We hire out 3 to 4 tonne mini excavators to demolition and scrap crews, who now pull down timber buildings and sort rubble with a bucket.
We want a hydraulic fork grapple that takes the bucket's place: two jaws that open and close, with no rotation.

1. Mount: two 40 mm pins, 220 mm apart. The excavator's arm and bucket link are 125 mm wide at the pins.
2. Supply: one double-acting auxiliary circuit, 22 MPa and 28 L/min, with half-inch ISO 7241-A couplers; the tool carries the socket halves. There is no electric supply.
3. The jaws open to at least 900 mm across the tips and hold poles down to 100 mm across.
4. Working load 500 kg. Each jaw closes with at least 4 kN at its tips anywhere in the stroke.
5. Full closing takes no more than 1.5 s.
6. Both jaws move together, even when one meets resistance first. Stalling at full pressure against one blocked jaw must do no damage.
7. The grip holds when the operator releases the pedal.
8. Mass no more than 180 kg.
9. The steelwork, pins included, works in a 400 mm wide trench, with the hoses led up the arm.
10. It lives in dust, mud and rain, and falling rubble must not reach whatever drives the jaws.
11. Greasing is by ordinary gun (DIN 71412). Worn bearings, seals and hoses can be changed in an ordinary workshop.
12. We expect to buy 150 a year, at a middle price.

**Design reasoning**

## What the loads ask

Two cases size the tool. In an even grip, both jaws share the drive. With one jaw blocked, the whole drive goes into that jaw. In closing, this case sizes pins and tines; in opening, the links' eyes. The 500 kg load is mild beside it.

## One drive for two jaws

| Option | At the brief's limits | Result |
|---|---|---|
| Two cylinders outside the frame | Bore 50, barrel about 65: 246 + 2 × 65 = 376 mm wide before their pins | Almost fills the trench, lies open to rubble, and the jaws don't move together |
| One cylinder between a horn on each jaw | Same bore, stroke and grip with horns of half the length, 52: 115 + 215 dead length = 330 mm closed | Doesn't fit: with pivots 205 apart, the horns' ends are never more than 309 apart |
| One anchored cylinder on one jaw, toothed sectors to the other | Pitch radius 102; 8.9 kN m / 0.102 m = 87 kN on open teeth | Rubble gets into the teeth |
| One anchored cylinder, two links to the other jaw | 115 stroke, sealed pins | Chosen |

The cylinder sits between two side plates 222 apart. It pushes a 105 mm horn on the narrow jaw. Two links, 115 between pins, join an 85 mm lever on that jaw to a 90 mm lever on the wide jaw. The links' line of force passes between the two pivots, so the jaws turn against each other: 67° and 64°.

## Bore against grip

The grip is weakest fully open. There the horn's effective lever is 91 mm and the wide jaw turns 1.36 times as fast as the narrow one. The tips lie 562 and 586 mm from their pivots.

- Bore 70: 22 × 3,848 mm² = 84.7 kN. Tip force is 84.7 × 91 / (562 + 1.36 × 586) = 5.7 kN, or about 4.7 kN if friction takes a sixth.
- Bore 60: 62.2 kN gives 4.2 kN, and 3.5 kN after the same loss. That misses 4 kN.

At mid-stroke the bore of 70 gives 8 kN. With one jaw blocked it gives 84.7 × 105 / 562 = 16 kN.

At 28 L/min the rod moves at 121 mm/s and closes in 0.95 s. The barrel's 10 mm wall sees 22 × (45² + 35²) / (45² − 35²) = 89 MPa, and nearly three times that at the edge of a port hole. The 40 mm rod sees 67 MPa in compression.

## Tines that pass each other

The wide jaw has three tines, 20 thick. The narrow jaw has two, 25 thick, which pass between them with 42.5 and 47.5 mm between faces. Shut, the tips cross by about 120 mm, which lets the jaws close round a thin pole. Tines that met tip to tip would leave it loose.

Teeth line the gripping edges. Cross tubes stand in pockets 2.5 deep, which place them for welding. A single outer tine that takes 16 kN at its tip sees 16,000 × 371 / (20 × 109² / 6) = 150 MPa at the last gullet before its largest tube.

## Pins with one jaw blocked

The links together carry up to 7.2 kN m / 0.065 m = 110 kN, nearly shut.

- Link bush: 110,000 / (58 × 40) = 47 MPa.
- Link pin: 55,000 × (45 − 15.5) / 6,283 = 258 MPa in bending.
- Narrow pivot: cylinder and links push nearly the same way, 194 kN in all. Its two bushes see 194,000 / (2 × 41 × 50) = 47 MPa.

That narrow pivot pin carries the most. If the load sat at the middle of each bush and of the far support, a 40 mm pin would bend at 97,000 × 53 / 6,283 = 818 MPa, above the yield of its core. This pin is therefore 50 mm and sees 97,000 × 53 / 12,272 = 419 MPa, against a yield of about 650 in quenched and tempered bar. A bent pin bears nearer the plates, which shortens the lever, but this needs a test. The hub is no thicker outside than a 40 mm pin would ask, so the links' eyes clear it by 85 − 37 − 40 = 8 mm. Its wall round the bushes is 8 mm at the thinnest and sees 97,000 / (2 × 8 × 45) = 135 MPa.

The wide jaw's 40 mm pin is bent hardest. With that jaw blocked nearly shut, the links' 110 kN and the tip's 16 kN together put about 120 kN on it. With the load at the middle of each half of the hub and of each bush, it sees 60,000 × (85 − 23) / 6,283 = 592 MPa, close to the yield of about 650. With the 16 kN on one outer tine, 135 off centre, the nearer bush takes about 68 kN and the pin sees 68,000 × (85 − 23) / 6,283 = 671 MPa, above that yield. This pin must grow to 50 mm as well, which brings it to 344 MPa, and its bearings and the outer tines' eyes with it; the model still has 40. The larger pin needs a test too.

The other pins are 40 mm, as on the machine, and all run with 0.1 play. The jaw, cylinder and link bearings have bronze bushes with a lip seal at each end. Bronze rings take the jaws' side thrust. Cross bolts hold six of the pins, and keeper bars hold the two link pins.

## Materials and processes at 150 a year

This volume pays for no dies or patterns, so pieces start as plate, bar or tube.

| Pieces | Material | Process | What it asks of the shape |
|---|---|---|---|
| Side plates | S355, 12 mm | Laser, bored | Both bored alike; bosses located by spigots |
| Tines | Wear steel 450 HB | Laser, pocketed | Flat outlines |
| Ears, links, keepers | S355 | Laser; links bored and tapped | Flat outlines |
| Bosses, hubs, eyes | S355 | Turned, welded | Stock for boring after welding |
| Cross tubes | S355 | Sawn | Square ends, a vent for welding |
| Pins | 42CrMo4 | Turned, induction hardened, ground | Undercut below any head |
| Jaw, cylinder and link bushes, thrust rings | Phosphor bronze | Turned | Plain rings |
| Barrel | S355 honed tube | Cut, threaded, ported | Bore stays as bought |
| Rod | C45 chromed bar | Cut, threaded | Diameter stays as bought |
| Piston, gland | Ductile iron | Turned | Fits cut in one chucking |

Seals, fasteners, fittings, hoses, couplers and nipples are bought.

## Getting oil past the plates

Each outer half-inch hose has a steel spring guard and ends at a block on a side plate. The block turns the oil through the plate to an elbow inside. A looped 3/8 in hose runs on to the barrel, bent to 82 mm at its centreline, or 73.5 inside the bend, against a least radius of 65. The cylinder's rocking tightens this to about 66, an estimate to be tested.

## Assembly and service

1. Weld, bore and paint each side, then press in its bushes and seals. Two tie bars join the sides, and their pilots bring the bores into line.
2. Weld and bore the jaws. The outer tines of the wide jaw go on over a dummy pin.
3. Build the cylinder, tighten the inner hoses on its elbows while a spanner has room, and prove it at 33 MPa.
4. Join jaws, links and cylinder, lower the frame over them, and fit the pivot and anchor pins. Tighten the inner hoses on the frame's elbows, then fit the mount pins and the outer hoses.

Service reverses step 4 and leaves the frame bolted. Seven nipples serve the jaw, cylinder and link bearings.

## Check against the brief

| Need | Verdict |
|---|---|
| Mount | Met: 40 mm pins, 220 apart, 126 between bush flanges |
| Supply | Met: 22 MPa, 28 L/min, half-inch sockets, no electrics |
| 900 mm opening | Met: 1,067 between the tip radii's centres |
| 100 mm poles | To be tested; estimated least size 71 mm |
| 500 kg | To be tested; needs an estimated 23 kN of the cylinder's 84.7 kN |
| 4 kN at each jaw | To be tested: 5.7 kN at worst before friction, an estimated 4.7 after it |
| Closing in 1.5 s | Met: 0.95 s |
| Jaws move together | Met by the links |
| One jaw blocked | Missed by the sums: with the load on one outer tine the wide jaw's pin sees 671 MPa, against a yield of about 650, and must grow to 50 mm. The narrow jaw's sees 419. Both are then to be tested first |
| Grip held | Missed as drawn: the excavator's valve traps the oil only while the hoses are whole, and its leakage sets the creep. To be tested with the counterbalance valve, whose leakage will then set the creep |
| 180 kg | To be tested: an estimated 160 kg; weigh the first one |
| 400 mm trench | Met: 334 mm over port block and wide jaw's pin |
| Dirt and rubble | Missed in part: the side plates shield the cylinder's sides, but small rubble can enter from above and at the ends; seal life to be tested. A removable steel cover must close those gaps; its room beside arm, horn and hoses, and a way to the grease nipples behind it, have to be worked out |
| Greasing and repair | Met, but an inner hose means taking the cylinder out |
| Middle price | Not costed; to be worked out at 150 a year, valves and cover included, before release |

Two weak spots come from leaving valves off the tool. A torn closing hose drops the load. Closing with the rod side uncoupled raises that side to 22 × 3,848 / 2,592 = 33 MPa, above the hoses' 28 and the couplers' 25. The operator must check both couplers before work.

A counterbalance valve on the barrel's base port must hold the load when a hose tears. A relief valve from the rod side to the closing side, set between 22 and 25 MPa whatever the back pressure, must cap the rod side; room for both has to be found. With that side uncoupled, the supply then has only the rod's 1,257 mm² to fill: the jaws shut in 0.31 s, so nobody may stand near them until the couplers are checked, and the relief valve must pass 28 × 2,592 / 1,257 = 58 L/min.

The model that follows has neither the valves nor the cover yet, and both hold up its release, as does the wide jaw's pin. Next:

1. Lay out the two valves and prove them.
2. Enlarge the wide jaw's pin, then stall each jaw in turn.
3. Draw the cover, bring the 160 kg up to date and work out the price.

design.py (build123d, millimetres) builds the pieces and their assembly, and ends with product, the parts list, where each made piece names the folder of its shop programs. Part 1 of 2:

FILE: design.py
"""Hydraulic fork grapple for a mini excavator: two plate jaws, one cylinder between the side plates."""

from math import acos, asin, atan2, cos, degrees, dist, radians, sin, sqrt, tan

from build123d import *


def polar(centre, radius, angle):
    return (centre[0] + radius * cos(radians(angle)), centre[1] + radius * sin(radians(angle)))


def heading(a, b):
    return degrees(atan2(b[1] - a[1], b[0] - a[0]))


def apex(a, ra, b, rb):
    """The point ra from a and rb from b that lies to the left of the line from a to b."""
    d = dist(a, b)
    return polar(a, ra, heading(a, b) + degrees(acos((ra**2 + d**2 - rb**2) / (2 * ra * d))))


# ---- Axes: places are (x, z), all pins lie along y
WIDE_PIVOT = (-107, 416)
NARROW_PIVOT = (98, 422)
ANCHOR = (-171, 708)
FRONT_MOUNT = (-150, 821)
MOUNT_PITCH, MOUNT_SLOPE = 220, -17.5
ARM_MOUNT = polar(FRONT_MOUNT, MOUNT_PITCH, MOUNT_SLOPE)
TIES = [(-160, 529), (121, 622)]
HORN, HORN_ANGLE = 105, 82  # the cylinder's lever on the narrow jaw
EAR, EAR_ANGLE = 85, 247  # the links' lever on the narrow jaw
WIDE_EAR, LINK_L = 90, 115  # their lever on the wide jaw, and their length
RETRACTED, STROKE = 330, 115
ROD_PIN = polar(NARROW_PIVOT, HORN, HORN_ANGLE)
NARROW_LINK = polar(NARROW_PIVOT, EAR, EAR_ANGLE)
WIDE_LINK = apex(WIDE_PIVOT, WIDE_EAR, NARROW_LINK, LINK_L)
CYLINDER_ANGLE = heading(ANCHOR, ROD_PIN)
LINK_ANGLE = heading(NARROW_LINK, WIDE_LINK)
EXTENDED = dist(ANCHOR, ROD_PIN) - RETRACTED

# ---- Pins and bearings
BORE = 40
PIN_D = BORE - 0.1
HEAD_D, HEAD_H, PROUD = 54, 10, 2  # a pin without a head stands proud of its tine
HEAD_GAP = 2  # under a head, so that the cross bolt enters with plates up to 0.9 over their thickness
DOME_H, DOME_D, DOME_FLAT, FLAT_H, FLAT_ANGLE = 16, 52, 26, 10, -40  # head of the narrow jaw's pin
CENTRE_D = 5  # 60 degree centre hole
PULLER, PULLER_MOUTH, PULLER_L, PULLER_DRILL_L = 16, 19, 20, 28  # M16 extractor thread, depth
LEAD = 1  # lead-in chamfer
UNDERCUT_W, UNDERCUT_R = 3, 1  # the grinding wheel's run-out under a head
SEAT, PRESS = 50, 0.08  # bush seat H7, and the bush's interference
BUSH_BORE = BORE + 0.06  # closes to 40 when the bush is pressed in
LAND_D = 44  # grease chamber between two bushes
LONG_BUSH, THROUGH_BUSH, BUSH_STOP = 45, 62, 2  # two long bushes to a housing, or one through bush against a rib
SEAL_W, SEAL_ROOM = 4, 5  # a dust seal lies below its housing's face
OIL_GROOVE_W, OIL_GROOVE_D, FEED_HOLE = 3, 42, 4
FEED_GROOVE = ((THROUGH_BUSH - OIL_GROOVE_W) / 2, OIL_GROOVE_W, 48)  # round a through bush: from, width, diameter at the root
RING_D, RING_HOLE, RING_T, RING_SEAT, END_PLAY = 66, 41, 3, 2, 0.5  # thrust rings, pressed into the hubs' ends
BOLT, BOLT_HOLE, BOLT_L = 10, 11, 70  # cross bolts
NARROW_EXTRA, NARROW_RING_D = 10, 68  # the narrow pivot's pin is 50: its bores, bushes, seals, head and collar grow with it, and its cross bolt's length
G18, G38, G12 = (9.728, 0.907, 8.8), (16.662, 1.337, 15.25), (20.955, 1.814, 19)  # ISO 228: major diameter, pitch, tap drill
GUARD_D, GUARD_WALL, GUARD_L, GUARD_SPOT = 24, 3, 18, 24.5
NIPPLE_SPOT, NIPPLE_STUD, SPOT_DEPTH = 16, 5.5, 2.5

# ---- Frame
PLATE_T, INSIDE = 12, 111
OUTSIDE = INSIDE + PLATE_T
# Outlines run anticlockwise, as arcs (centre x, centre z, radius) joined by tangents; a hollow has a negative radius.
PLATE_ARCS = [(*FRONT_MOUNT, 50), (-158, 713, 80), (-105, 409, 55), (95, 401, 45), (115, 486, 60), (90, 750, 45)]
SPIGOT_D, PIVOT_SPIGOT_D, NARROW_SPIGOT_D = 52, 68, 72  # holes in the plate, bored H7 in one setting
SPIGOT_FIT, WELD_BEVEL = 0.06, 5  # a spigot's play, and the groove for a second weld round its end
MOUNT_BOSS_D, MOUNT_BOSS_L = 72, 33
MOUNT_SEAT_L, MOUNT_THROUGH = 30, 41
FLANGE_D, FLANGE_T = 66, 15  # 126 between the flanges takes an excavator arm 125 wide with 40 mm pins
ANCHOR_BOSS_D, ANCHOR_BOSS_L = 65, 30
HUB_D, PIVOT_BOSS_L, PIVOT_NIPPLE_ANGLE = 76, 62, 139
OUTER_BOSS_D, OUTER_BOSS_L = 78, 12
COLLAR_D, COLLAR_L, COLLAR_BOLT, COLLAR_BORE = SPIGOT_D - 0.1, 24, 14, 40.5
COLLAR_SUNK, COLLAR_FOOT = 3, 8  # a pin collar is sunk into its plate; the narrow pivot's stands on a foot
TIE_D, TIE, TIE_L, WASHER_T = 28, 16, 300, 3
TIE_HOLE, TIE_PILOT_L, TIE_RELIEF = 18, 10, 4.15  # the tie bars dowel the plates to each other
BLOCK_AT, BLOCK_W, BLOCK_H, BLOCK_PORT = (-40, 747), 40, 42, 24
BLOCK_DROP, PORT_SPIGOT_D, PORT_SPIGOT_L = 6, 26, PLATE_T + 1  # a spigot below the block's middle brings the inner port through the plate
BLOCK_TOP_TAP, BLOCK_TOP_DRILL, BLOCK_BACK_TAP, BLOCK_BACK_DRILL = 17, 26, 15, 35
INNER_PORT = (BLOCK_AT[0], BLOCK_AT[1] - BLOCK_DROP)
PAD_AT, PAD_W, PAD_L, PAD_T, PAD_TILT = (73, 537), 52, 88, 6, 10
TAG_W, TAG_L, TAG_T, TAG_HOLES, TAG_HOLE = 46, 82, 1, (37, 72), 3.4
TAG_SCREW, TAG_SCREW_L = 3, 5
TAG_DRILL, TAG_TAP_L = 2.5, 5
STRIP_AT, STRIP_W, STRIP_L = (143, 540), 20, 108

# ---- Jaws
WIDE_T, WIDE_PITCH = 20, 135
NARROW_T, NARROW_PITCH = 25, 140
WIDE_OUT = WIDE_PITCH + WIDE_T / 2
NARROW_IN, NARROW_OUT = (NARROW_PITCH - NARROW_T) / 2, (NARROW_PITCH + NARROW_T) / 2
TOOTH_R, GULLET_R = 3, -10
WIDE_ARCS = [(*WIDE_PIVOT, 32), (-195, 21, 335), (-525, 5, 5),
             (-467, 69, GULLET_R), (-461, 84, TOOTH_R), (-445, 99, GULLET_R), (-324, 26, -150),
             (-398, 147, GULLET_R), (-382, 165, TOOTH_R), (-360, 184, GULLET_R),
             (-286, 219, GULLET_R), (-272, 233, TOOTH_R), (-255, 235, GULLET_R), (-180, 346, 60)]
NARROW_ARCS = [(*NARROW_PIVOT, 50), (172, 337, 50),
               (188, 265, GULLET_R), (204, 261, TOOTH_R), (220, 248, GULLET_R),
               (283, 221, GULLET_R), (299, 218, TOOTH_R), (314, 208, GULLET_R), (306, 114, -100),
               (376, 174, GULLET_R), (390, 168, TOOTH_R), (400, 154, GULLET_R), (357, 82, -90),
               (436, 99, GULLET_R), (446, 88, TOOTH_R), (451, 69, GULLET_R),
               (475, 5, 5), (272, 103, 230), (245, 423, -40), (*ROD_PIN, 44)]
POCKET = 2.5  # the cross tubes stand in pockets in the tines
TUBE_L = WIDE_PITCH - WIDE_T + 2 * POCKET
TINE_HOLE = BORE + 0.3  # an outer tine is welded on a dummy pin, and has this play for it
VENT = 4
LARGE_TUBE, MIDDLE_TUBE, SMALL_TUBE = (55, 35), (44, 26), (36, 20)  # outside, bore
LARGE_TUBE_AT, MIDDLE_TUBE_AT, SMALL_TUBE_AT = (-231, 336), (-347, 265), (-440, 178)
NARROW_TUBES_AT = [(262, 308), (415, 225)]
WELD_PLAY = 0.4
WIDE_POCKETS = [(LARGE_TUBE_AT, LARGE_TUBE[0] + WELD_PLAY), (MIDDLE_TUBE_AT, MIDDLE_TUBE[0] + WELD_PLAY), (SMALL_TUBE_AT, SMALL_TUBE[0] + WELD_PLAY)]
NARROW_POCKETS = [(at, d) for at, (_, d) in zip(NARROW_TUBES_AT, WIDE_POCKETS)]
WIDE_HUB_L = 2 * (INSIDE - PIVOT_BOSS_L - RING_T + RING_SEAT - END_PLAY)
NARROW_HUB_L = 2 * (INSIDE - RING_T + RING_SEAT - END_PLAY)
STEP = 4  # on the diameter: hubs and link bosses have shoulders for their ears and tines
WIDE_EAR_T, RIB_R, RIB_ROOT_R = 15, 18, 20
NARROW_EAR_T, EAR_HUB_R, EAR_EYE_R, EAR_HOLLOW = 20, 55, 43, (135, 322, -25)
LAP = 8  # the middle tine stands out round the wide ears, for their lap weld
ROOT_R, ROOT_HOLLOW_R, ROOT_HOLLOW_ANGLE = 48, 120, 141  # and runs on over the hub in one piece
THROAT_HOLLOW = (17, 175, -200)  # the middle tine clears the narrow ears when the jaws are shut
LINK_BOSS_D, LINK_BOSS_L = 66, THROUGH_BUSH + BUSH_STOP + 2 * SEAL_ROOM
LINK_T, LINK_EYE_R, LINK_WAIST, LINK_BLEND = 15, 37, 44, 30  # the eyes are sized for the stalled opening pull
LINK_IN = LINK_BOSS_L / 2 + END_PLAY
LINK_OUT = LINK_IN + LINK_T
KEEPER_W, KEEPER_T, KEEPER_PLAY, SLOT_DEPTH, LINK_PIN_END = 20, 6, 0.4, 5, 12  # a keeper lies in a slot of either link pin
SLOT_W = 8  # takes link and keeper as rolled and painted, at their thickest
SLOT_AT = LINK_OUT - END_PLAY + SLOT_W / 2
KEEPER_SCREW, KEEPER_SCREW_L, KEEPER_HOLE, KEEPER_PITCH = 8, 20, 9, 36
LOCK_WASHER_D, LOCK_WASHER_HOLE, LOCK_WASHER_T = 13.5, 8.7, 2.5  # a wedge-lock pair under each keeper screw, DIN 25201-4
NIPPLE_WELL, NIPPLE_WELL_L, NIPPLE_TAP_L = 20, 12, 8  # the link pins are greased from their far ends
GREASE_DRILL, GREASE_WAY = G18[2], 4  # the nipple's tap drill runs on to a link pin's middle; the cross hole there takes a back-deburring blade
ANGLE_NIPPLE_H, ANGLE_NIPPLE_WAY, HUB_NIPPLE_ANGLE = 26, 250, 30
TUBE_BEAD, BOSS_BEAD = 10, 7  # legs of the heavy fillet welds
RIB_WAY, RIB_BEAD_ARC = 26, 250  # where a wide ear meets its large tube, and the seam that is left on the tine

# ---- Cylinder
CYL_BORE, CYL_D, ROD_D = 70, 90, 40
EYE_D, BASE_EYE_L, ROD_EYE_L, BASE_NIPPLE_ANGLE = 65, 160, 113, 191
CAP_NECK_D, CAP_D, CAP_NECK_TO, BARREL_FROM, CAP_FACE, BARREL_TO = 56, 72, 43, 54, 60, 275
PORT_D, PORT_BOSS_D, PORT_BOSS_L, PORT_FOOT_D, PORT_BEVEL, PORT_SPOT = 8, 28, 21, 16, 3, 16.25
PORT_TAP_L, PORT_DRILL_L = 14.5, 17
PORT_SEAT = CYL_D / 2 - 1
GLAND_THREAD, FINE, GLAND_THREAD_L, THREAD_RELIEF = 75, 2, 18, 4.15  # M75 x 2
PISTON_D, PISTON_NOSE_D, PISTON_NOSE_L, PISTON_L = CYL_BORE - 0.5, 60, 16, 48
ROD_THREAD, ROD_THREAD_L, ROD_SEAT_D, ROD_SEAT_L = 30, 26, 32, 17  # M30 x 2
ROD_BARE_D, ROD_BARE_L = ROD_D - 0.4, 9  # the chrome is turned off where the eye is welded on
ROD_SHOULDER = CAP_FACE + PISTON_L
GLAND_FROM = ROD_SHOULDER + STROKE
PORTS = (CAP_FACE + 14, GLAND_FROM + 6)
GLAND_NOSE_D, GLAND_NOSE_L, GLAND_FLANGE_T, GLAND_BORE, WIPER_LIP_D = 60, 12, 10, 40.4, 44
SPANNER_D, SPANNER_L, GLAND_SPANNER_R, PISTON_SPANNER_R = 6, 6, 35, 22.5
LOCK, LOCK_L, LOCK_BALL, LOCK_AT = 8, 8, 5, 8
CORD, BACKUP_T, GLAND_ORING_D = 3, 1.5, 65
# Seal grooves: from, width, diameter at the root
PISTON_GUIDES = [(PISTON_NOSE_L + 3, 6, CYL_BORE - 3), (PISTON_L - 9, 6, CYL_BORE - 3)]
PISTON_SEAL = (PISTON_NOSE_L + 12, 8, CYL_BORE - 10)
PISTON_ORING = (PISTON_L - 12, 4.15, 36.6)
GLAND_GUIDE, GLAND_CUP, GLAND_WIPER = (6, 15, 43), (38, 8, 50), (53, 6, 48)
GLAND_ORING = (18, 5.5, GLAND_ORING_D + 0.2)
GLAND_L = BARREL_TO + GLAND_FLANGE_T - GLAND_FROM

# ---- Hoses
HOSE_D, HOSE_BORE, HOSE_L, HOSE_SPLAY = 22, 12, 862, 7.5
HOSE_RISE = 12
# Bends as radius and angle, for hoses that hang uncoupled; in work they run up the excavator's arm, in bends of 90 radius or more
NEAR_BENDS = [(62, 55), (103, 62), (238, 62), (920, 12)]
FAR_BENDS = [(62, 55), (60, 55), (158, 46), (440, 23)]
WIRE, COIL_PITCH, SLEEVE_D, SLEEVE_L = 3, 6.4, 30, 64
SLEEVE_RIB, SLEEVE_GROOVE = 3, (2.6, 0.25)  # the sleeves' fine ribbing: its pitch, and a groove's width and depth
ADAPTER_STUD, ADAPTER_HEX, ADAPTER_L, FITTING_AF, FITTING_BORE, NUT_DEPTH = 14, 11, 32, 27, 10, 11  # stud end to ISO 1179-2
HOSE_END_L, FERRULE_D, HOSE_GRIP = 46, 26, 18
COUPLER_L, TIE_GROOVE = 94, (13, 6, 25)
ELBOW_STUD, ELBOW_OFFSET, ELBOW_AF, ELBOW_REACH, ELBOW_BORE, INNER_HOSE_D = 12, 28, 22, 48, 9, 17  # stud end to ISO 1179-3
INNER_BEND, NEAR_LOOP, FAR_LOOP = 82, (-17, 640), (-51, 646)  # each inner hose runs round one such circle, nearly from elbow to elbow

BASE = (Align.CENTER, Align.CENTER, Align.MIN)
TOP = (Align.CENTER, Align.CENTER, Align.MAX)


# ---- Sketches
def contour(arcs):
    """A face bounded by the arcs and the tangents between them."""
    pairs = list(zip(arcs, arcs[1:] + arcs[:1]))
    ways = [heading(a, b) - degrees(asin((b[2] - a[2]) / dist(a[:2], b[:2]))) for a, b in pairs]
    with BuildSketch() as sketch:
        with BuildLine():
            for (a, b), before, way in zip(pairs, ways[-1:] + ways, ways):
                turn = (way - before) % 360 if a[2] > 0 else -((before - way) % 360)
                ThreePointArc(*(polar(a, a[2], before + turn * f - 90) for f in (0, 0.5, 1)))
                Line(polar(a, a[2], way - 90), polar(b, b[2], way - 90))
        make_face()
    return sketch.sketch


def half_section(outside, inside=None):
    """The section of a turned piece, from its outside and its bore as (diameter, z), both with z rising."""
    inside = inside or [(0, outside[0][1]), (0, outside[-1][1])]
    with BuildSketch(Plane.XZ) as sketch:
        Polygon(*[(d / 2, z) for d, z in outside + inside[::-1]], align=None)
    return sketch.sketch


def shaft(d, z0, z1, c0=LEAD, c1=LEAD):
    """A diameter from z0 to z1 with chamfered ends; a negative chamfer opens the mouth of a bore."""
    start = [(d - 2 * c0, z0), (d, z0 + abs(c0))] if c0 else [(d, z0)]
    end = [(d, z1 - abs(c1)), (d - 2 * c1, z1)] if c1 else [(d, z1)]
    return start + end


def bore(d, z0, z1, c0=LEAD, c1=LEAD):
    return shaft(d, z0, z1, -c0, -c1)


def seats(z0, z1, depth, extra=0):
    """A bush seat at either end, and the grease chamber between them."""
    return bore(SEAT + extra, z0, z0 + depth, c1=0) + bore(LAND_D + extra, z0 + depth, z1 - depth, 0, 0) + bore(SEAT + extra, z1 - depth, z1, c0=0)


def through_seat(z0):
    """A through bush's seat, open toward +z; beyond its rib lies the second dust seal."""
    rib = z0 + SEAL_ROOM + BUSH_STOP
    return bore(SEAT, z0, z0 + SEAL_ROOM, c1=0) + bore(LAND_D, z0 + SEAL_ROOM, rib, 0, 0) + bore(SEAT, rib, rib + THROUGH_BUSH + SEAL_ROOM, c0=0)


def ring_seats(inside, d=RING_D):
    """The bore with a thrust ring's seat added at either end."""
    z0, z1 = inside[0][1], inside[-1][1]
    return bore(d, z0 - RING_SEAT, z0, 0.5, 0) + inside + bore(d, z1, z1 + RING_SEAT, 0, 0.5)


def stepped(d, *lengths):
    """An outside about z = 0 that grows by one step at each shorter length."""
    half = [(d - 2 * LEAD, -lengths[0] / 2), (d, LEAD - lengths[0] / 2)]
    half += [(d + STEP * (k + up), -length / 2) for k, length in enumerate(lengths[1:]) for up in (0, 1)]
    return half + [(a, -z) for a, z in half[::-1]]


def boss(d, length, spigot=SPIGOT_D, depth=PLATE_T - COLLAR_SUNK, bevel=LEAD):
    """A boss that stands on z = 0, with a spigot in the side plate."""
    return shaft(spigot - SPIGOT_FIT, -depth, 0, bevel, 0) + shaft(d, 0, length, c0=0)


def groove(start, width, root, d):
    """The ring that a seal groove takes out of diameter d."""
    big, small = (d + 1, root) if root < d else (root, d - 1)
    return half_section(shaft(big, start, start + width, 0, 0), bore(small, start, start + width, 0, 0))


def radial(radius, z, angle=0):
    """A plane on the side of a turned piece, facing outward."""
    way = (cos(radians(angle)), sin(radians(angle)), 0)
    return Plane((radius * way[0], radius * way[1], z), x_dir=(0, 0, 1), z_dir=way)


def drilled(d, depth, drill_d=None, drill_depth=None):
    """The section of a blind hole below z = 0, ending in the point of a 140 degree drill."""
    drill_d, drill_depth = drill_d or d, drill_depth or depth
    steps = [(drill_d, -drill_depth), (drill_d, -depth)] if drill_depth > depth else []
    with BuildSketch(Plane.XZ) as sketch:
        Polygon((0, -drill_depth - drill_d / 2 * tan(radians(20))), *[(a / 2, z) for a, z in steps], (d / 2, -depth), (d / 2, 0), (0, 0), align=None)
    return sketch.sketch


# ---- Sections of the turned pieces: outside, bore
CENTRE_L = CENTRE_D / 2 / tan(radians(30))
SPIGOT_END = COLLAR_SUNK - PLATE_T
MOUNT_BOSS = boss(MOUNT_BOSS_D, MOUNT_BOSS_L), bore(MOUNT_THROUGH, SPIGOT_END, MOUNT_BOSS_L - MOUNT_SEAT_L, c1=0) + bore(SEAT, MOUNT_BOSS_L - MOUNT_SEAT_L, MOUNT_BOSS_L, c0=0)
MOUNT_BUSH = shaft(SEAT + PRESS, 1 - MOUNT_SEAT_L, 0, c1=0) + shaft(FLANGE_D, 0, FLANGE_T, 1.5, 2), bore(BUSH_BORE, 1 - MOUNT_SEAT_L, FLANGE_T)
ANCHOR_BOSS = boss(ANCHOR_BOSS_D, ANCHOR_BOSS_L), bore(BORE, SPIGOT_END, ANCHOR_BOSS_L)
PIVOT_BOSS = boss(HUB_D, PIVOT_BOSS_L, PIVOT_SPIGOT_D, PLATE_T, WELD_BEVEL), through_seat(-PLATE_T)
PIVOT_NIPPLE_Z = PIVOT_BOSS_L - SEAL_ROOM - THROUGH_BUSH / 2
OUTER_BOSS = boss(OUTER_BOSS_D, OUTER_BOSS_L, NARROW_SPIGOT_D, PLATE_T, WELD_BEVEL), bore(BORE + NARROW_EXTRA, -PLATE_T, OUTER_BOSS_L)
PIVOT_COLLAR = (boss(OUTER_BOSS_D, COLLAR_FOOT, NARROW_SPIGOT_D, PLATE_T, WELD_BEVEL) + shaft(COLLAR_D + NARROW_EXTRA, COLLAR_FOOT, COLLAR_FOOT + COLLAR_L, c0=0),
                bore(BORE + NARROW_EXTRA, -PLATE_T, COLLAR_FOOT + COLLAR_L))
PIN_COLLAR = shaft(COLLAR_D, -COLLAR_SUNK, COLLAR_L, 0.5), bore(COLLAR_BORE, -COLLAR_SUNK, COLLAR_L)
TIE_THREAD_FROM = INSIDE + TIE_PILOT_L + TIE_RELIEF
TIE_END = shaft(TIE_HOLE - SPIGOT_FIT, INSIDE, INSIDE + TIE_PILOT_L, 0, 0.5) + shaft(TIE, INSIDE + TIE_PILOT_L, TIE_L / 2, 0, 1.5)
TIE_BAR = [(d, -z) for d, z in TIE_END[::-1]] + shaft(TIE_D, -INSIDE, INSIDE, 0.5, 0.5) + TIE_END, None
TIE_GROOVES = [(z, TIE_RELIEF, TIE - 3) for z in (-TIE_THREAD_FROM, TIE_THREAD_FROM - TIE_RELIEF)]
WIDE_HUB = stepped(HUB_D, WIDE_HUB_L, WIDE_T), ring_seats(bore(BORE, RING_SEAT - WIDE_HUB_L / 2, WIDE_HUB_L / 2 - RING_SEAT))
NARROW_HUB = stepped(HUB_D, NARROW_HUB_L, 2 * NARROW_IN, WIDE_T), ring_seats(seats(RING_SEAT - NARROW_HUB_L / 2, NARROW_HUB_L / 2 - RING_SEAT, LONG_BUSH + SEAL_ROOM, NARROW_EXTRA), NARROW_RING_D)
NARROW_HUB_D = HUB_D + 2 * STEP
LINK_BOSS = stepped(LINK_BOSS_D, LINK_BOSS_L, WIDE_T), through_seat(-LINK_BOSS_L / 2)
THRUST_RING = shaft(RING_D + PRESS, 0, RING_T, 0, 0.8), bore(RING_HOLE, 0, RING_T, 0, 0.5)
NARROW_RING = shaft(NARROW_RING_D + PRESS, 0, RING_T, 0, 0.8), bore(RING_HOLE + NARROW_EXTRA, 0, RING_T, 0, 0.5)


def eye(length):
    return shaft(EYE_D, -length / 2, length / 2), seats(-length / 2, length / 2, LONG_BUSH + SEAL_ROOM)


BASE_EYE, ROD_EYE = eye(BASE_EYE_L), eye(ROD_EYE_L)


def bush_section(length, extra=0):
    return shaft(SEAT + extra + PRESS, 0, length), bore(BUSH_BORE + extra, 0, length, 0.5, 0.5)


def pin_section(length, head, top, centre, extra=0):
    """A pin whose head stands on z = 0, with a centre hole in its tip, and in its head if asked."""
    head_d = HEAD_D + extra
    crown = [(head_d, 0), (head_d, head - (head_d - top) / 2), (top, head)]
    return shaft(PIN_D + extra, -length, 0, 2, 0) + crown, [(CENTRE_D, -length), (0, CENTRE_L - length)] + ([(0, head - CENTRE_L), (CENTRE_D, head)] if centre else [(0, head)])


def plain_pin_section(length):
    return shaft(PIN_D, -length / 2, length / 2, 2, 2), [(CENTRE_D, -length / 2), (0, CENTRE_L - length / 2), (0, length / 2 - CENTRE_L), (CENTRE_D, length / 2)]


FRAME_PIN_L = HEAD_GAP + 2 * OUTSIDE + COLLAR_L
NARROW_PIN_L = FRAME_PIN_L + OUTER_BOSS_L + COLLAR_FOOT
ROD_PIN_L = PROUD + 2 * NARROW_OUT + COLLAR_L
WIDE_PIN_L = PROUD + 2 * WIDE_OUT + COLLAR_L
BOLT_FROM_TIP = COLLAR_L - COLLAR_BOLT
FRAME_PIN = pin_section(FRAME_PIN_L, HEAD_H, HEAD_D - 6, False)
ARM_PIN = pin_section(FRAME_PIN_L, HEAD_H, HEAD_D - 6, True)
NARROW_PIN = pin_section(NARROW_PIN_L, DOME_H, DOME_D, False, NARROW_EXTRA)
ROD_EYE_PIN = plain_pin_section(ROD_PIN_L)
WIDE_PIN = plain_pin_section(WIDE_PIN_L)
LINK_PIN_L = 2 * (LINK_OUT + LINK_PIN_END)
LINK_PIN = plain_pin_section(LINK_PIN_L)
LINK_NIPPLE_Y = LINK_PIN_L / 2 - NIPPLE_WELL_L
SLOT_FLOOR = BORE / 2 - SLOT_DEPTH
KEEPER_L = LINK_L - 2 * SLOT_FLOOR - KEEPER_PLAY
KEEPER_HOLES = [((LINK_L + s * KEEPER_PITCH) / 2, 0) for s in (-1, 1)]

CAP_FROM = sqrt(EYE_D**2 - CAP_NECK_D**2) / 2
BASE_CAP = shaft(CAP_NECK_D, CAP_FROM, CAP_NECK_TO, 0, 0) + shaft(CAP_D - 0.1, CAP_NECK_TO, CAP_FACE, 3, 0.3), None
THREAD_FROM = BARREL_TO - GLAND_THREAD_L
HONED_TO = THREAD_FROM - THREAD_RELIEF - 4
BARREL = (shaft(CYL_D, BARREL_FROM, BARREL_TO, LEAD, 0.5),
          bore(CAP_D, BARREL_FROM, CAP_FACE, 0.5, 0) + bore(CYL_BORE, CAP_FACE, HONED_TO, 0, 0) + [(CYL_BORE + 2, THREAD_FROM - THREAD_RELIEF)]
          + bore(GLAND_THREAD + 0.5, THREAD_FROM - THREAD_RELIEF, THREAD_FROM, 0, 0) + bore(GLAND_THREAD, THREAD_FROM, BARREL_TO, 0, 0.5))
ROD_TIP = ROD_SHOULDER - ROD_SEAT_L - THREAD_RELIEF - ROD_THREAD_L
ROD_TO = RETRACTED - sqrt(EYE_D**2 - ROD_BARE_D**2) / 2
ROD_BARE_FROM = RETRACTED - EYE_D / 2 - ROD_BARE_L
ROD_RELIEF = (ROD_TIP + ROD_THREAD_L, THREAD_RELIEF, ROD_THREAD - 3)
ROD = (shaft(ROD_THREAD, ROD_TIP, ROD_SHOULDER - ROD_SEAT_L, 1.5, 0) + shaft(ROD_SEAT_D - 0.05, ROD_SHOULDER - ROD_SEAT_L + 2, ROD_SHOULDER, 0, 0)
       + shaft(ROD_D, ROD_SHOULDER, ROD_BARE_FROM, c1=0.2) + [(ROD_BARE_D, ROD_TO)], None)
PISTON = (shaft(PISTON_NOSE_D, 0, PISTON_NOSE_L, c1=0) + shaft(PISTON_D, PISTON_NOSE_L, PISTON_L, 0.5, 0.5),
          bore(ROD_THREAD, 0, PISTON_L - ROD_SEAT_L - 2, 0.5, 0) + bore(ROD_SEAT_D, PISTON_L - ROD_SEAT_L - 2, PISTON_L, 0, 0.5))
GLAND_SHOULDER = GLAND_L - GLAND_FLANGE_T
GLAND_RELIEF = (GLAND_SHOULDER - THREAD_RELIEF, THREAD_RELIEF, GLAND_THREAD - 3)
GLAND = (shaft(GLAND_NOSE_D, 0, GLAND_NOSE_L, c1=0) + shaft(CYL_BORE - 0.1, GLAND_NOSE_L, GLAND_SHOULDER - GLAND_THREAD_L, c1=0)
         + shaft(GLAND_THREAD, GLAND_SHOULDER - GLAND_THREAD_L, GLAND_SHOULDER, 1.5, 0) + shaft(CYL_D, GLAND_SHOULDER, GLAND_L, c0=0),
         bore(GLAND_BORE, 0, GLAND_WIPER[0], c1=0) + bore(WIPER_LIP_D, GLAND_WIPER[0], GLAND_L, 0, 0.5))
PORT_BOSS = [(PORT_FOOT_D, 0), (PORT_FOOT_D, LEAD), (PORT_BOSS_D, LEAD + PORT_BEVEL)] + shaft(PORT_BOSS_D, 0, PORT_BOSS_L, 0, 0.5)[1:], bore(PORT_D, 0, PORT_BOSS_L, 0, 0)
PLATE_BORES = [(FRONT_MOUNT, SPIGOT_D), (ARM_MOUNT, SPIGOT_D), (ANCHOR, SPIGOT_D), (WIDE_PIVOT, PIVOT_SPIGOT_D), (NARROW_PIVOT, NARROW_SPIGOT_D), *[(at, TIE_HOLE) for at in TIES]]


# ---- Frame pieces
def make_side_plate():
    with BuildPart() as part:
        extrude(contour(PLATE_ARCS), PLATE_T)
        for at, d in PLATE_BORES:
            with Locations(at):
                Hole(d / 2)
        with Locations(INNER_PORT):
            Hole((PORT_SPIGOT_D + WELD_PLAY) / 2)
    return part.part


def turned(section, cross_holes=(), hole=BOLT_HOLE):
    """A plain turned piece, drilled across at the given heights."""
    with BuildPart() as part:
        revolve(half_section(*section), Axis.Z)
        for z in cross_holes:
            with Locations(radial(0, z)):
                Hole(hole / 2)
    return part.part


def greased(section, d, z=0, spot=NIPPLE_SPOT):
    """A bush housing with a spot face and a G1/8 hole into its grease chamber."""
    with BuildPart() as part:
        revolve(half_section(*section), Axis.Z)
        with Locations(radial(d / 2, z)):
            Cylinder(spot / 2, SPOT_DEPTH, align=TOP, mode=Mode.SUBTRACT)
            Cylinder(G18[0] / 2, d / 2, align=TOP, mode=Mode.SUBTRACT)
    return part.part


def make_mount_boss():
    return turned(MOUNT_BOSS)


def make_mount_bush():
    return turned(MOUNT_BUSH)


def make_anchor_boss():
    return turned(ANCHOR_BOSS)


def make_pivot_boss():
    return greased(PIVOT_BOSS, HUB_D, PIVOT_NIPPLE_Z, GUARD_SPOT)


def make_outer_boss():
    return turned(OUTER_BOSS)


def make_pivot_collar():
    return turned(PIVOT_COLLAR, [COLLAR_FOOT + COLLAR_BOLT])


def make_pin_collar():
    return turned(PIN_COLLAR, [COLLAR_BOLT])


def tube(d, wall, length):
    with BuildPart() as part:
        with BuildSketch():
            Circle(d / 2)
            Circle(d / 2 - wall, mode=Mode.SUBTRACT)
        extrude(amount=length)
    return part.part


def make_nipple_guard():
    return tube(GUARD_D, GUARD_WALL, GUARD_L)


def make_tie_bar():
    """Its shoulders space the plates, and its pilots put their holes in line."""
    with BuildPart() as part:
        revolve(half_section(*TIE_BAR), Axis.Z)
        for size in TIE_GROOVES:
            revolve(groove(*size, TIE), Axis.Z, mode=Mode.SUBTRACT)
    return part.part


def make_port_block():
    """G1/2 on top and G3/8 in the spigot, both to ISO 1179-1; the two drillings meet."""
    with BuildPart() as part:
        Box(BLOCK_W, BLOCK_W, BLOCK_H, align=BASE)
        with Locations((0, -BLOCK_DROP, 0)):
            Cylinder(PORT_SPIGOT_D / 2, PORT_SPIGOT_L, align=TOP)
        with Locations(Plane((0, BLOCK_W / 2, BLOCK_PORT), z_dir=(0, 1, 0))):
            add(blind_thread(G12[0], BLOCK_TOP_TAP, G12[2], BLOCK_TOP_DRILL), mode=Mode.SUBTRACT)
        with Locations(Plane((0, -BLOCK_DROP, -PORT_SPIGOT_L), z_dir=(0, 0, -1))):
            add(blind_thread(G38[0], BLOCK_BACK_TAP, G38[2], BLOCK_BACK_DRILL), mode=Mode.SUBTRACT)
    return part.part


def blind_thread(d, depth, drill_d=None, drill_depth=None):
    with BuildPart() as part:
        revolve(drilled(d, depth, drill_d, drill_depth), Axis.Z)
    return part.part


def flat(width, length, thickness, hole=0):
    with BuildPart() as part:
        with BuildSketch():
            RectangleRounded(width, length, 2)
            if hole:
                with GridLocations(*TAG_HOLES, 2, 2):
                    Circle(hole / 2, mode=Mode.SUBTRACT)
        extrude(amount=thickness)
    return part.part


def make_plate_pad():
    with BuildPart() as part:
        add(flat(PAD_W, PAD_L, PAD_T))
        with Locations((0, 0, PAD_T)), GridLocations(*TAG_HOLES, 2, 2):
            CounterBoreHole(TAG_DRILL / 2, TAG_SCREW / 2, TAG_TAP_L)
    return part.part


def make_data_plate():
    return flat(TAG_W, TAG_L, TAG_T, TAG_HOLE)


def make_rubbing_strip():
    return flat(STRIP_W, STRIP_L, PAD_T)


# ---- Jaw pieces
def profile(arcs, thickness, *holes):
    """A plate as it is cut, with its holes as (place, diameter)."""
    with BuildPart() as part:
        extrude(contour(arcs), thickness)
        for at, d in holes:
            with Locations(at):
                Hole(d / 2)
    return part.part


def sink(pockets, z, way, depth=POCKET):
    """Round pockets with a lead-in, in the face at z that looks up (way 1) or down (-1)."""
    with BuildPart() as part:
        for at, d in pockets:
            with Locations(Plane((*at, z), z_dir=(0, 0, way))):
                add(turned((bore(d, -depth, 0, 0, 0.5), None)))
    return part.part


def outer_blank():
    return profile(WIDE_ARCS, WIDE_T, (WIDE_PIVOT, TINE_HOLE))


def middle_blank():
    """The outer tine's outline, run on round the hub as the links' lever."""
    hollow = polar(WIDE_PIVOT, ROOT_R + ROOT_HOLLOW_R + 1, ROOT_HOLLOW_ANGLE)
    root = [THROAT_HOLLOW, (*WIDE_LINK, EAR_EYE_R + LAP), (*WIDE_PIVOT, ROOT_R), (*hollow, -ROOT_HOLLOW_R)]
    return profile(root + WIDE_ARCS[1:], WIDE_T, (WIDE_PIVOT, HUB_D + STEP + WELD_PLAY), (WIDE_LINK, LINK_BOSS_D + STEP + WELD_PLAY))


def narrow_blank():
    return profile(NARROW_ARCS, NARROW_T, (NARROW_PIVOT, HUB_D + WELD_PLAY), (ROD_PIN, BORE))


def make_outer_tine():
    with BuildPart() as part:
        add(outer_blank())
        add(sink(WIDE_POCKETS, 0, -1), mode=Mode.SUBTRACT)
    return part.part


def make_far_outer_tine():
    """The outer tine's mirror image, with a seat for the pin collar."""
    with BuildPart() as part:
        mirror(make_outer_tine(), Plane.XY.offset(WIDE_T / 2))
        add(sink([(WIDE_PIVOT, SPIGOT_D)], 0, -1, COLLAR_SUNK), mode=Mode.SUBTRACT)
    return part.part


def make_middle_tine():
    with BuildPart() as part:
        add(middle_blank())
        for z, way in ((0, -1), (WIDE_T, 1)):
            add(sink(WIDE_POCKETS, z, way), mode=Mode.SUBTRACT)
    return part.part


def make_narrow_tine():
    with BuildPart() as part:
        add(narrow_blank())
        add(sink(NARROW_POCKETS, 0, -1), mode=Mode.SUBTRACT)
    return part.part


def make_far_narrow_tine():
    """The narrow tine's mirror image, with a seat for the pin collar."""
    with BuildPart() as part:
        mirror(make_narrow_tine(), Plane.XY.offset(NARROW_T / 2))
        add(sink([(ROD_PIN, SPIGOT_D)], 0, -1, COLLAR_SUNK), mode=Mode.SUBTRACT)
    return part.part


def make_wide_ear():
    """A doubler on the middle tine: a rib from the large cross tube, under the hub to the link boss; over the hub it leaves the tine free for its weld."""
    arcs = [(*LARGE_TUBE_AT, RIB_R), (*WIDE_LINK, EAR_EYE_R), (*WIDE_PIVOT, RIB_ROOT_R)]
    return profile(arcs, WIDE_EAR_T, WIDE_POCKETS[0], (WIDE_PIVOT, HUB_D + WELD_PLAY), (WIDE_LINK, LINK_BOSS_D + WELD_PLAY))


def make_narrow_ear():
    """The links' lever; the fork of its tail on the large cross tube sets its angle to the tines."""
    arcs = [(*NARROW_PIVOT, EAR_HUB_R), (*NARROW_LINK, EAR_EYE_R), EAR_HOLLOW, (*NARROW_TUBES_AT[0], RIB_R)]
    return profile(arcs, NARROW_EAR_T, NARROW_POCKETS[0], (NARROW_PIVOT, HUB_D + STEP + WELD_PLAY), (NARROW_LINK, LINK_BOSS_D + WELD_PLAY))


def cross_tube(size):
    d, inside = size
    with BuildPart() as part:
        add(tube(d, (d - inside) / 2, TUBE_L))
        with Locations(radial(d / 2, TUBE_L / 2)):
            Cylinder(VENT / 2, d / 2, align=TOP, mode=Mode.SUBTRACT)
    return part.part


def make_large_tube():
    return cross_tube(LARGE_TUBE)


def make_middle_tube():
    return cross_tube(MIDDLE_TUBE)


def make_small_tube():
    return cross_tube(SMALL_TUBE)


def make_wide_hub():
    return turned(WIDE_HUB)


def make_narrow_hub():
    return greased(NARROW_HUB, NARROW_HUB_D)


def make_link_boss():
    return turned(LINK_BOSS)


def make_link():
    with BuildPart() as part:
        with BuildSketch():
            with Locations((0, 0), (LINK_L, 0)):
                Circle(LINK_EYE_R)
            Rectangle(LINK_L, LINK_WAIST, align=(Align.MIN, Align.CENTER))
        extrude(amount=LINK_T)
        fillet(part.edges().filter_by(Axis.Z).filter_by_position(Axis.X, 1, LINK_L - 1).filter_by(lambda e: abs(e.center().Y) > 1), LINK_BLEND)
        with Locations((0, 0), (LINK_L, 0)):
            Hole(BORE / 2)
        with Locations(*KEEPER_HOLES):
            Hole(KEEPER_SCREW / 2)
    return part.part


def make_keeper():
    """It lies on a link, and holds both pins against sliding and turning."""
    with BuildPart() as part:
        with BuildSketch():
            with Locations((LINK_L / 2, 0)):
                RectangleRounded(KEEPER_L, KEEPER_W, 1)
            with Locations(*KEEPER_HOLES):
                Circle(KEEPER_HOLE / 2, mode=Mode.SUBTRACT)
        extrude(amount=KEEPER_T)
    return part.part


# ---- Weld metal: the heavy fillets at cross tubes and bosses
def bead(d, leg, arc=360):
    with BuildPart() as part:
        revolve(half_section([(d + 2 * leg, 0), (d + 2 * leg - 1, 1), (d + 2, leg - 0.5), (d, leg)], [(d, 0)]), Axis.Z, arc)
    return part.part


def make_large_bead():
    return bead(LARGE_TUBE[0], TUBE_BEAD)


def make_rib_bead():
    """Round a large tube on the middle tine; from either end the weld runs on over the wide ear."""
    return bead(LARGE_TUBE[0], TUBE_BEAD, RIB_BEAD_ARC)


def make_middle_bead():
    return bead(MIDDLE_TUBE[0], TUBE_BEAD)


def make_small_bead():
    return bead(SMALL_TUBE[0], TUBE_BEAD)


def make_mount_bead():
    return bead(MOUNT_BOSS_D, BOSS_BEAD)


def make_anchor_bead():
    return bead(ANCHOR_BOSS_D, BOSS_BEAD)


def make_pivot_bead():
    return bead(HUB_D, BOSS_BEAD)


def make_outer_bead():
    return bead(OUTER_BOSS_D, BOSS_BEAD)


# ---- Pins, bushes, thrust rings
def headed_pin(section, length, d=PIN_D):
    with BuildPart() as part:
        add(turned(section, [BOLT_FROM_TIP - length]))
        revolve(groove(-UNDERCUT_W, UNDERCUT_W, d - 2 * UNDERCUT_R, d), Axis.Z, mode=Mode.SUBTRACT)
        fillet(part.edges().filter_by(GeomType.CIRCLE).filter_by(lambda e: abs(e.radius + UNDERCUT_R - d / 2) < 0.01), UNDERCUT_R - 0.01)
    return part.part


def make_frame_pin():
    with BuildPart() as part:
        add(headed_pin(FRAME_PIN, FRAME_PIN_L))
        with Locations((0, 0, HEAD_H)):
            add(blind_thread(PULLER, PULLER_L, PULLER - 2, PULLER_DRILL_L), mode=Mode.SUBTRACT)
            Cone(0, PULLER_MOUTH / 2, PULLER_MOUTH / 2, align=TOP, mode=Mode.SUBTRACT)
    return part.part


def make_arm_pin():
    return headed_pin(ARM_PIN, FRAME_PIN_L)


def make_narrow_pin():
    """The flat on the head shows how the cross hole lies."""
    with BuildPart() as part:
        add(headed_pin(NARROW_PIN, NARROW_PIN_L, PIN_D + NARROW_EXTRA))
        with Locations((0, -DOME_FLAT, DOME_H)):
            Box(HEAD_D, HEAD_D, FLAT_H, align=(Align.CENTER, Align.MAX, Align.MAX), mode=Mode.SUBTRACT)
    return part.part


def make_rod_pin():
    return turned(ROD_EYE_PIN, [BOLT_FROM_TIP - ROD_PIN_L / 2])


def make_wide_pin():
    """It turns with its jaw, bolted at the far end, where it is hardly bent."""
    return turned(WIDE_PIN, [BOLT_FROM_TIP - WIDE_PIN_L / 2])


def make_link_pin():
    """Slotted for the keepers; the nipple is sunk in one end, and the grease leaves at the neutral axis."""
    with BuildPart() as part:
        revolve(half_section(*LINK_PIN), Axis.Z)
        with Locations(*[(SLOT_FLOOR, 0, s * SLOT_AT) for s in (-1, 1)]):
            Box(BORE, BORE, SLOT_W, align=(Align.MIN, Align.CENTER, Align.CENTER), mode=Mode.SUBTRACT)
        with Locations((0, 0, LINK_PIN_L / 2)):
            Cylinder(NIPPLE_WELL / 2, NIPPLE_WELL_L, align=TOP, mode=Mode.SUBTRACT)
        with Locations((0, 0, LINK_NIPPLE_Y)):
            add(blind_thread(G18[0], NIPPLE_TAP_L, GREASE_DRILL, LINK_NIPPLE_Y + GREASE_WAY), mode=Mode.SUBTRACT)
        with Locations(radial(0, 0, 90)):
            Cylinder(GREASE_WAY / 2, BORE, align=BASE, mode=Mode.SUBTRACT)
    return part.part


def oil_groove(length, extra=0):
    return ((length - OIL_GROOVE_W) / 2, OIL_GROOVE_W, OIL_GROOVE_D + extra)


def bush(length, extra=0):
    with BuildPart() as part:
        revolve(half_section(*bush_section(length, extra)), Axis.Z)
        revolve(groove(*oil_groove(length, extra), BORE + extra), Axis.Z, mode=Mode.SUBTRACT)
    return part.part


def make_long_bush():
    return bush(LONG_BUSH)


def make_narrow_bush():
    return bush(LONG_BUSH, NARROW_EXTRA)


def make_through_bush():
    """Grease from a nipple in the housing runs round the outer groove and through the cross holes."""
    with BuildPart() as part:
        add(bush(THROUGH_BUSH))
        revolve(groove(*FEED_GROOVE, SEAT), Axis.Z, mode=Mode.SUBTRACT)
        with Locations(radial(0, THROUGH_BUSH / 2)):
            Hole(FEED_HOLE / 2)
    return part.part


def make_thrust_ring():
    return turned(THRUST_RING)


def make_narrow_ring():
    return turned(NARROW_RING)


# ---- Cylinder pieces
def make_base_eye():
    return greased(BASE_EYE, EYE_D, spot=GUARD_SPOT)


def make_rod_eye():
    return greased(ROD_EYE, EYE_D)


def make_base_cap():
    with BuildPart() as part:
        revolve(half_section(*BASE_CAP), Axis.Z)
        with Locations(radial(0, 0)):
            Cylinder(EYE_D / 2, CYL_D, mode=Mode.SUBTRACT)
    return part.part


def make_barrel():
    with BuildPart() as part:
        revolve(half_section(*BARREL), Axis.Z)
        with Locations(radial(PORT_SEAT, PORTS[0], 180), radial(PORT_SEAT, PORTS[1])):
            Cylinder(PORT_SPOT / 2, PORT_BOSS_L, align=BASE, mode=Mode.SUBTRACT)
            Cylinder(PORT_D / 2, PORT_SEAT, align=TOP, mode=Mode.SUBTRACT)
    return part.part


def make_port_boss():
    """A weld-on port, G3/8 to ISO 1179-1, with a floor of its own, a pilot and a weld bevel."""
    with BuildPart() as part:
        revolve(half_section(*PORT_BOSS), Axis.Z)
        with Locations((0, 0, PORT_BOSS_L)):
            add(blind_thread(G38[0], PORT_TAP_L, G38[2], PORT_DRILL_L), mode=Mode.SUBTRACT)
    return part.part


def make_rod():
    with BuildPart() as part:
        revolve(half_section(*ROD), Axis.Z)
        revolve(groove(*ROD_RELIEF, ROD_THREAD), Axis.Z, mode=Mode.SUBTRACT)
        with Locations(radial(0, RETRACTED)):
            Cylinder(EYE_D / 2, CYL_D, mode=Mode.SUBTRACT)
    return part.part


def make_piston():
    with BuildPart() as part:
        revolve(half_section(*PISTON), Axis.Z)
        for size in (*PISTON_GUIDES, PISTON_SEAL):
            revolve(groove(*size, PISTON_D), Axis.Z, mode=Mode.SUBTRACT)
        revolve(groove(*PISTON_ORING, ROD_SEAT_D), Axis.Z, mode=Mode.SUBTRACT)
        with Locations((0, PISTON_SPANNER_R), (0, -PISTON_SPANNER_R)):
            Cylinder(SPANNER_D / 2, SPANNER_L, align=BASE, mode=Mode.SUBTRACT)
        with Locations(radial(0, LOCK_AT)):
            Cylinder(LOCK / 2, PISTON_D, align=BASE, mode=Mode.SUBTRACT)
    return part.part


def make_gland():
    with BuildPart() as part:
        revolve(half_section(*GLAND), Axis.Z)
        for size in (GLAND_GUIDE, GLAND_CUP, GLAND_WIPER):
            revolve(groove(*size, GLAND_BORE), Axis.Z, mode=Mode.SUBTRACT)
        revolve(groove(*GLAND_ORING, CYL_BORE), Axis.Z, mode=Mode.SUBTRACT)
        revolve(groove(*GLAND_RELIEF, GLAND_THREAD), Axis.Z, mode=Mode.SUBTRACT)
        with Locations((0, GLAND_SPANNER_R, GLAND_L), (0, -GLAND_SPANNER_R, GLAND_L)):
            Cylinder(SPANNER_D / 2, SPANNER_L, align=TOP, mode=Mode.SUBTRACT)
    return part.part


# ---- Bought seals, drawn at their free sizes
def make_dust_seal(extra=0):
    inside = [(47, 0), (47, 2), (41, 2), (PIN_D - 1.2, SEAL_W - 0.8), (41, SEAL_W)]
    return turned((shaft(SEAT + extra, 0, SEAL_W, 0, 0), [(d + extra, z) for d, z in inside]))


def make_narrow_seal():
    return make_dust_seal(NARROW_EXTRA)


def make_piston_seal():
    _, width, root = PISTON_SEAL
    return turned(([(CYL_BORE - 2, 0.5), (CYL_BORE + 1.4, 3), (CYL_BORE + 1.4, width - 3), (CYL_BORE - 2, width - 0.5)], bore(root, 0.5, width - 0.5)))


def make_piston_guide():
    _, width, root = PISTON_GUIDES[0]
    return turned((shaft(CYL_BORE - 0.05, 0.1, width - 0.1, 0, 0), bore(root, 0.1, width - 0.1, 0, 0)))


def make_rod_guide():
    _, width, root = GLAND_GUIDE
    return turned((shaft(root, 0.1, width - 0.1, 0, 0), bore(ROD_D + 0.05, 0.1, width - 0.1, 0, 0)))


def make_rod_seal():
    _, width, root = GLAND_CUP
    with BuildPart() as part:
        revolve(half_section([(root + 0.6, 1), (root, 4), (root, width)], [(ROD_D - 1, 1), (ROD_D, 5), (ROD_D + 0.4, width)]), Axis.Z)
        revolve(half_section([(47, 1), (46, 4)], [(42.5, 1), (44, 4)]), Axis.Z, mode=Mode.SUBTRACT)
    return part.part


def make_wiper():
    _, width, root = GLAND_WIPER
    return turned(([(root, 0.2), (root, width), (43.5, width), (42, width + 4)], [(42, 0.2), (41, width), (ROD_D - 0.6, width + 4)]))


def make_backup_ring():
    return turned((shaft(CYL_BORE - 0.05, 0, BACKUP_T, 0, 0), bore(GLAND_ORING[2], 0, BACKUP_T, 0, 0)))


def oring(inside):
    with BuildPart() as part:
        Torus((inside + CORD) / 2, CORD / 2)
    return part.part


def make_gland_oring():
    return oring(GLAND_ORING_D)


def make_piston_oring():
    return oring(31)


# ---- Bought fasteners and fittings
def hexagon(af, z0, z1, corner=1.0):
    """A hexagon with chamfered corners."""
    with BuildPart() as part:
        with BuildSketch(Plane.XY.offset(z0)):
            RegularPolygon(af / 2, 6, major_radius=False)
        extrude(amount=z1 - z0)
        rim = af / cos(radians(30)) + 0.2
        revolve(half_section([(af - 0.1, z0), (rim, z0 + corner), (rim, z1 - corner), (af - 0.1, z1)]), Axis.Z, mode=Mode.INTERSECT)
    return part.part


def make_cross_bolt(length=BOLT_L):
    with BuildPart() as part:
        add(hexagon(16, 0, 6.4))
        revolve(half_section(shaft(BOLT, -length, 0, 0.6, 0)), Axis.Z)
    return part.part


def make_pivot_bolt():
    return make_cross_bolt(BOLT_L + NARROW_EXTRA)


def insert_nut(d, af, height, collar):
    """A nut with a nylon insert, ISO 7040."""
    with BuildPart() as part:
        add(hexagon(af, 0, height, height / 10))
        revolve(half_section([(0.94 * af, height), (0.8 * af, height + collar)]), Axis.Z)
        Hole(d / 2)
    return part.part


def make_lock_nut():
    return insert_nut(BOLT, 16, 8.4, 3)

def make_tie_nut():
    return insert_nut(TIE, 24, 14.8, 4.8)


def make_tie_washer():
    return tube(30, 6.5, WASHER_T)


def make_keeper_screw():
    with BuildPart() as part:
        add(hexagon(13, 0, 5.3))
        revolve(half_section(shaft(KEEPER_SCREW, -KEEPER_SCREW_L, 0, 0.6, 0)), Axis.Z)
    return part.part


def make_keeper_washer():
    """Two discs, sold glued together; their cams and ribs are left off."""
    return tube(LOCK_WASHER_D, (LOCK_WASHER_D - LOCK_WASHER_HOLE) / 2, LOCK_WASHER_T)


def make_tag_screw():
    with BuildPart() as part:
        revolve(half_section(shaft(TAG_SCREW, -TAG_SCREW_L, 0, 0.4, 0) + [(5.7, 0), (5.7, 0.25), (5.2, 0.66), (2.6, 1.65)]), Axis.Z)
        with BuildSketch(Plane.XY.offset(0.6)):
            RegularPolygon(1, 6, major_radius=False)
        extrude(amount=2, mode=Mode.SUBTRACT)
    return part.part


def make_lock_screw():
    with BuildPart() as part:
        revolve(half_section(shaft(LOCK, -LOCK_L, 0, 0.6, 0)), Axis.Z)
        with BuildSketch():
            RegularPolygon(2, 6, major_radius=False)
        extrude(amount=-3, mode=Mode.SUBTRACT)
    return part.part


def make_lock_ball():
    with BuildPart() as part:
        Sphere(LOCK_BALL / 2)
    return part.part


def make_grease_nipple():
    with BuildPart() as part:
        add(hexagon(11, 0, 4, 0.5))
        revolve(half_section(shaft(G18[0], -NIPPLE_STUD, 0, 0.5, 0) + [(7, 0), (7, 4), (4.8, 6.5), (6.5, 9), (4, 11)]), Axis.Z)
        Hole(1)
    return part.part


def make_angle_nipple():
    with BuildPart() as part:
        add(hexagon(11, 0, ANGLE_NIPPLE_H + 5, 0.5))
        revolve(half_section(shaft(G18[0], -NIPPLE_STUD, 0, 0.5, 0)), Axis.Z)
        with Locations(radial(0, ANGLE_NIPPLE_H)):
            add(turned(([(7, 0), (7, 7), (4.8, 9.5), (6.5, 12), (4, 14)], None)))
            Cylinder(1, 14, align=BASE, mode=Mode.SUBTRACT)
        with Locations((0, 0, -NIPPLE_STUD)):
            Cylinder(1.5, NIPPLE_STUD + ANGLE_NIPPLE_H + 2, align=BASE, mode=Mode.SUBTRACT)
    return part.part


def make_adapter():
    with BuildPart() as part:
        add(hexagon(FITTING_AF, 0, ADAPTER_HEX, 1.5))
        revolve(half_section(shaft(G12[0], -ADAPTER_STUD, 0, c1=0) + shaft(18, 0, ADAPTER_HEX + 5, 0, 0) + shaft(G12[0], ADAPTER_HEX + 5, ADAPTER_L)), Axis.Z)
        Hole(FITTING_BORE / 2)
    return part.part


def make_elbow():
    """An adjustable elbow with its lock nut, and the swivel nut and ferrule of the hose on it."""
    with BuildPart() as part:
        revolve(half_section(shaft(G38[0], -ELBOW_STUD, 0, c1=0) + shaft(ELBOW_AF - 2, 0, ELBOW_OFFSET + ELBOW_AF / 2, 0, 3)), Axis.Z)
        add(hexagon(ELBOW_AF, 0, 8))
        with Locations(radial(0, ELBOW_OFFSET)):
            Cylinder(INNER_HOSE_D / 2, ELBOW_REACH, align=BASE)
            add(hexagon(ELBOW_AF, 13, 27))
            add(turned((shaft(21, 29, ELBOW_REACH), None)))
            Cylinder(ELBOW_BORE / 2, ELBOW_REACH, align=BASE, mode=Mode.SUBTRACT)
        with Locations((0, 0, -ELBOW_STUD)):
            Cylinder(ELBOW_BORE / 2, ELBOW_STUD + ELBOW_OFFSET + 5, align=BASE, mode=Mode.SUBTRACT)
    return part.part


def make_hose_end():
    """A swivel nut and a crimped ferrule."""
    with BuildPart() as part:
        add(hexagon(FITTING_AF, 0, 20, 2))
        revolve(half_section([(22, 20), (22, 22), (FERRULE_D, 24), (FERRULE_D, 36), (FERRULE_D - 1.5, 38), (FERRULE_D, 40), (FERRULE_D, HOSE_END_L)]), Axis.Z)
        way = bore(G12[0], 0, NUT_DEPTH, 0, 0) + bore(FITTING_BORE, NUT_DEPTH, HOSE_END_L - HOSE_GRIP, 0, 0) + bore(HOSE_D, HOSE_END_L - HOSE_GRIP, HOSE_END_L, 0, 0)
        revolve(half_section(way), Axis.Z, mode=Mode.SUBTRACT)
    return part.part


def make_coupler():
    """The socket half of a quick coupling, ISO 7241-A, half inch; its poppet, shut when uncoupled, is left out."""
    start, width, root = TIE_GROOVE
    with BuildPart() as part:
        add(hexagon(FITTING_AF, 1, start, 1.5))
        body = shaft(G12[0], -NUT_DEPTH, 1, c1=0) + shaft(root, 1, start + width, 0, 0) + shaft(32, start + width, 66, c1=0) + shaft(38, 66, COUPLER_L, 1.5, 2)
        revolve(half_section(body), Axis.Z)
        revolve(half_section(bore(FITTING_BORE, -NUT_DEPTH, COUPLER_L - 24, 0, 0) + bore(20.5, COUPLER_L - 24, COUPLER_L, c0=0)), Axis.Z, mode=Mode.SUBTRACT)
    return part.part


def make_marker_tie():
    _, width, root = TIE_GROOVE
    with BuildPart() as part:
        revolve(half_section(shaft(root + 8, 1, width, 0, 0), bore(root, 1, width, 0, 0)), Axis.Z)
        with BuildSketch(Plane.XZ):
            Polygon((15, 1), (20, 1), (21.5, 45), (21.5, 118), (20, 118), (20, 45), (18, width), (15, width), align=None)
        extrude(amount=2.3, both=True)
    return part.part


# ---- Hoses: each lies in its own XZ plane, and rises from the origin
def hose_legs(bends):
    """The length and curvature of each leg."""
    legs = [(HOSE_RISE, 0)] + [(r * radians(a), 1 / r) for r, a in bends]
    return legs + [(HOSE_L - sum(length for length, _ in legs), 0)]


def hose_plane(bends, s):
    """The cross-section at s along the hose."""
    place, way = (0, 0), 90
    for k, (length, curve) in enumerate(hose_legs(bends)):
        run = min(s, length) if k <= len(bends) else s
        turn = degrees(run * curve)
        place = polar(place, 2 * sin(radians(turn / 2)) / curve if curve else run, way - turn / 2)
        way, s = way - turn, s - run
    return Plane((place[0], 0, place[1]), x_dir=(0, 1, 0), z_dir=(cos(radians(way)), 0, sin(radians(way))))


def hose_run(bends, start, end, d, inside):
    joints, s = [start], 0
    for length, _ in hose_legs(bends)[:-1]:
        s += length
        joints += [s] * (start + 0.01 < s < end - 0.01)
    with BuildPart() as part:
        with BuildLine() as path:
            for a, b in zip(joints, joints[1:] + [end]):
                p, q, r = (hose_plane(bends, v).origin for v in (a, (a + b) / 2, b))
                Line(p, r) if ((p + r) / 2 - q).length < 1e-6 else ThreePointArc(p, q, r)
        with BuildSketch(hose_plane(bends, start)):
            Circle(d / 2)
            Circle(inside / 2, mode=Mode.SUBTRACT)
        sweep(path=path.line)
    return part.part


BENT_SLEEVE_L = HOSE_RISE + NEAR_BENDS[0][0] * radians(NEAR_BENDS[0][1])


def make_near_hose():
    return hose_run(NEAR_BENDS, -HOSE_GRIP, HOSE_L + HOSE_GRIP, HOSE_D, HOSE_BORE)


def make_far_hose():
    return hose_run(FAR_BENDS, -HOSE_GRIP, HOSE_L + HOSE_GRIP, HOSE_D, HOSE_BORE)


def ribbed(sleeve, length, plane):
    """The sleeve with its ring grooves; plane gives its cross-section at each length."""
    width, depth = SLEEVE_GROOVE
    with BuildPart() as cutter:
        revolve(half_section([(SLEEVE_D + 2, -width / 2), (SLEEVE_D + 2, width / 2)], [(SLEEVE_D + 0.1, -width / 2), (SLEEVE_D - 2 * depth, 0), (SLEEVE_D + 0.1, width / 2)]), Axis.Z)
    with BuildPart() as part:
        add(sleeve)
        with Locations(*[plane(s) for s in range(SLEEVE_RIB, int(length) - 1, SLEEVE_RIB)]):
            add(cutter.part, mode=Mode.SUBTRACT)
    return part.part


def make_bent_sleeve():
    return ribbed(hose_run(NEAR_BENDS, 0, BENT_SLEEVE_L, SLEEVE_D, HOSE_D), BENT_SLEEVE_L, lambda s: hose_plane(NEAR_BENDS, s))


def make_straight_sleeve():
    return ribbed(tube(SLEEVE_D, (SLEEVE_D - HOSE_D) / 2, SLEEVE_L), SLEEVE_L, Plane.XY.offset)
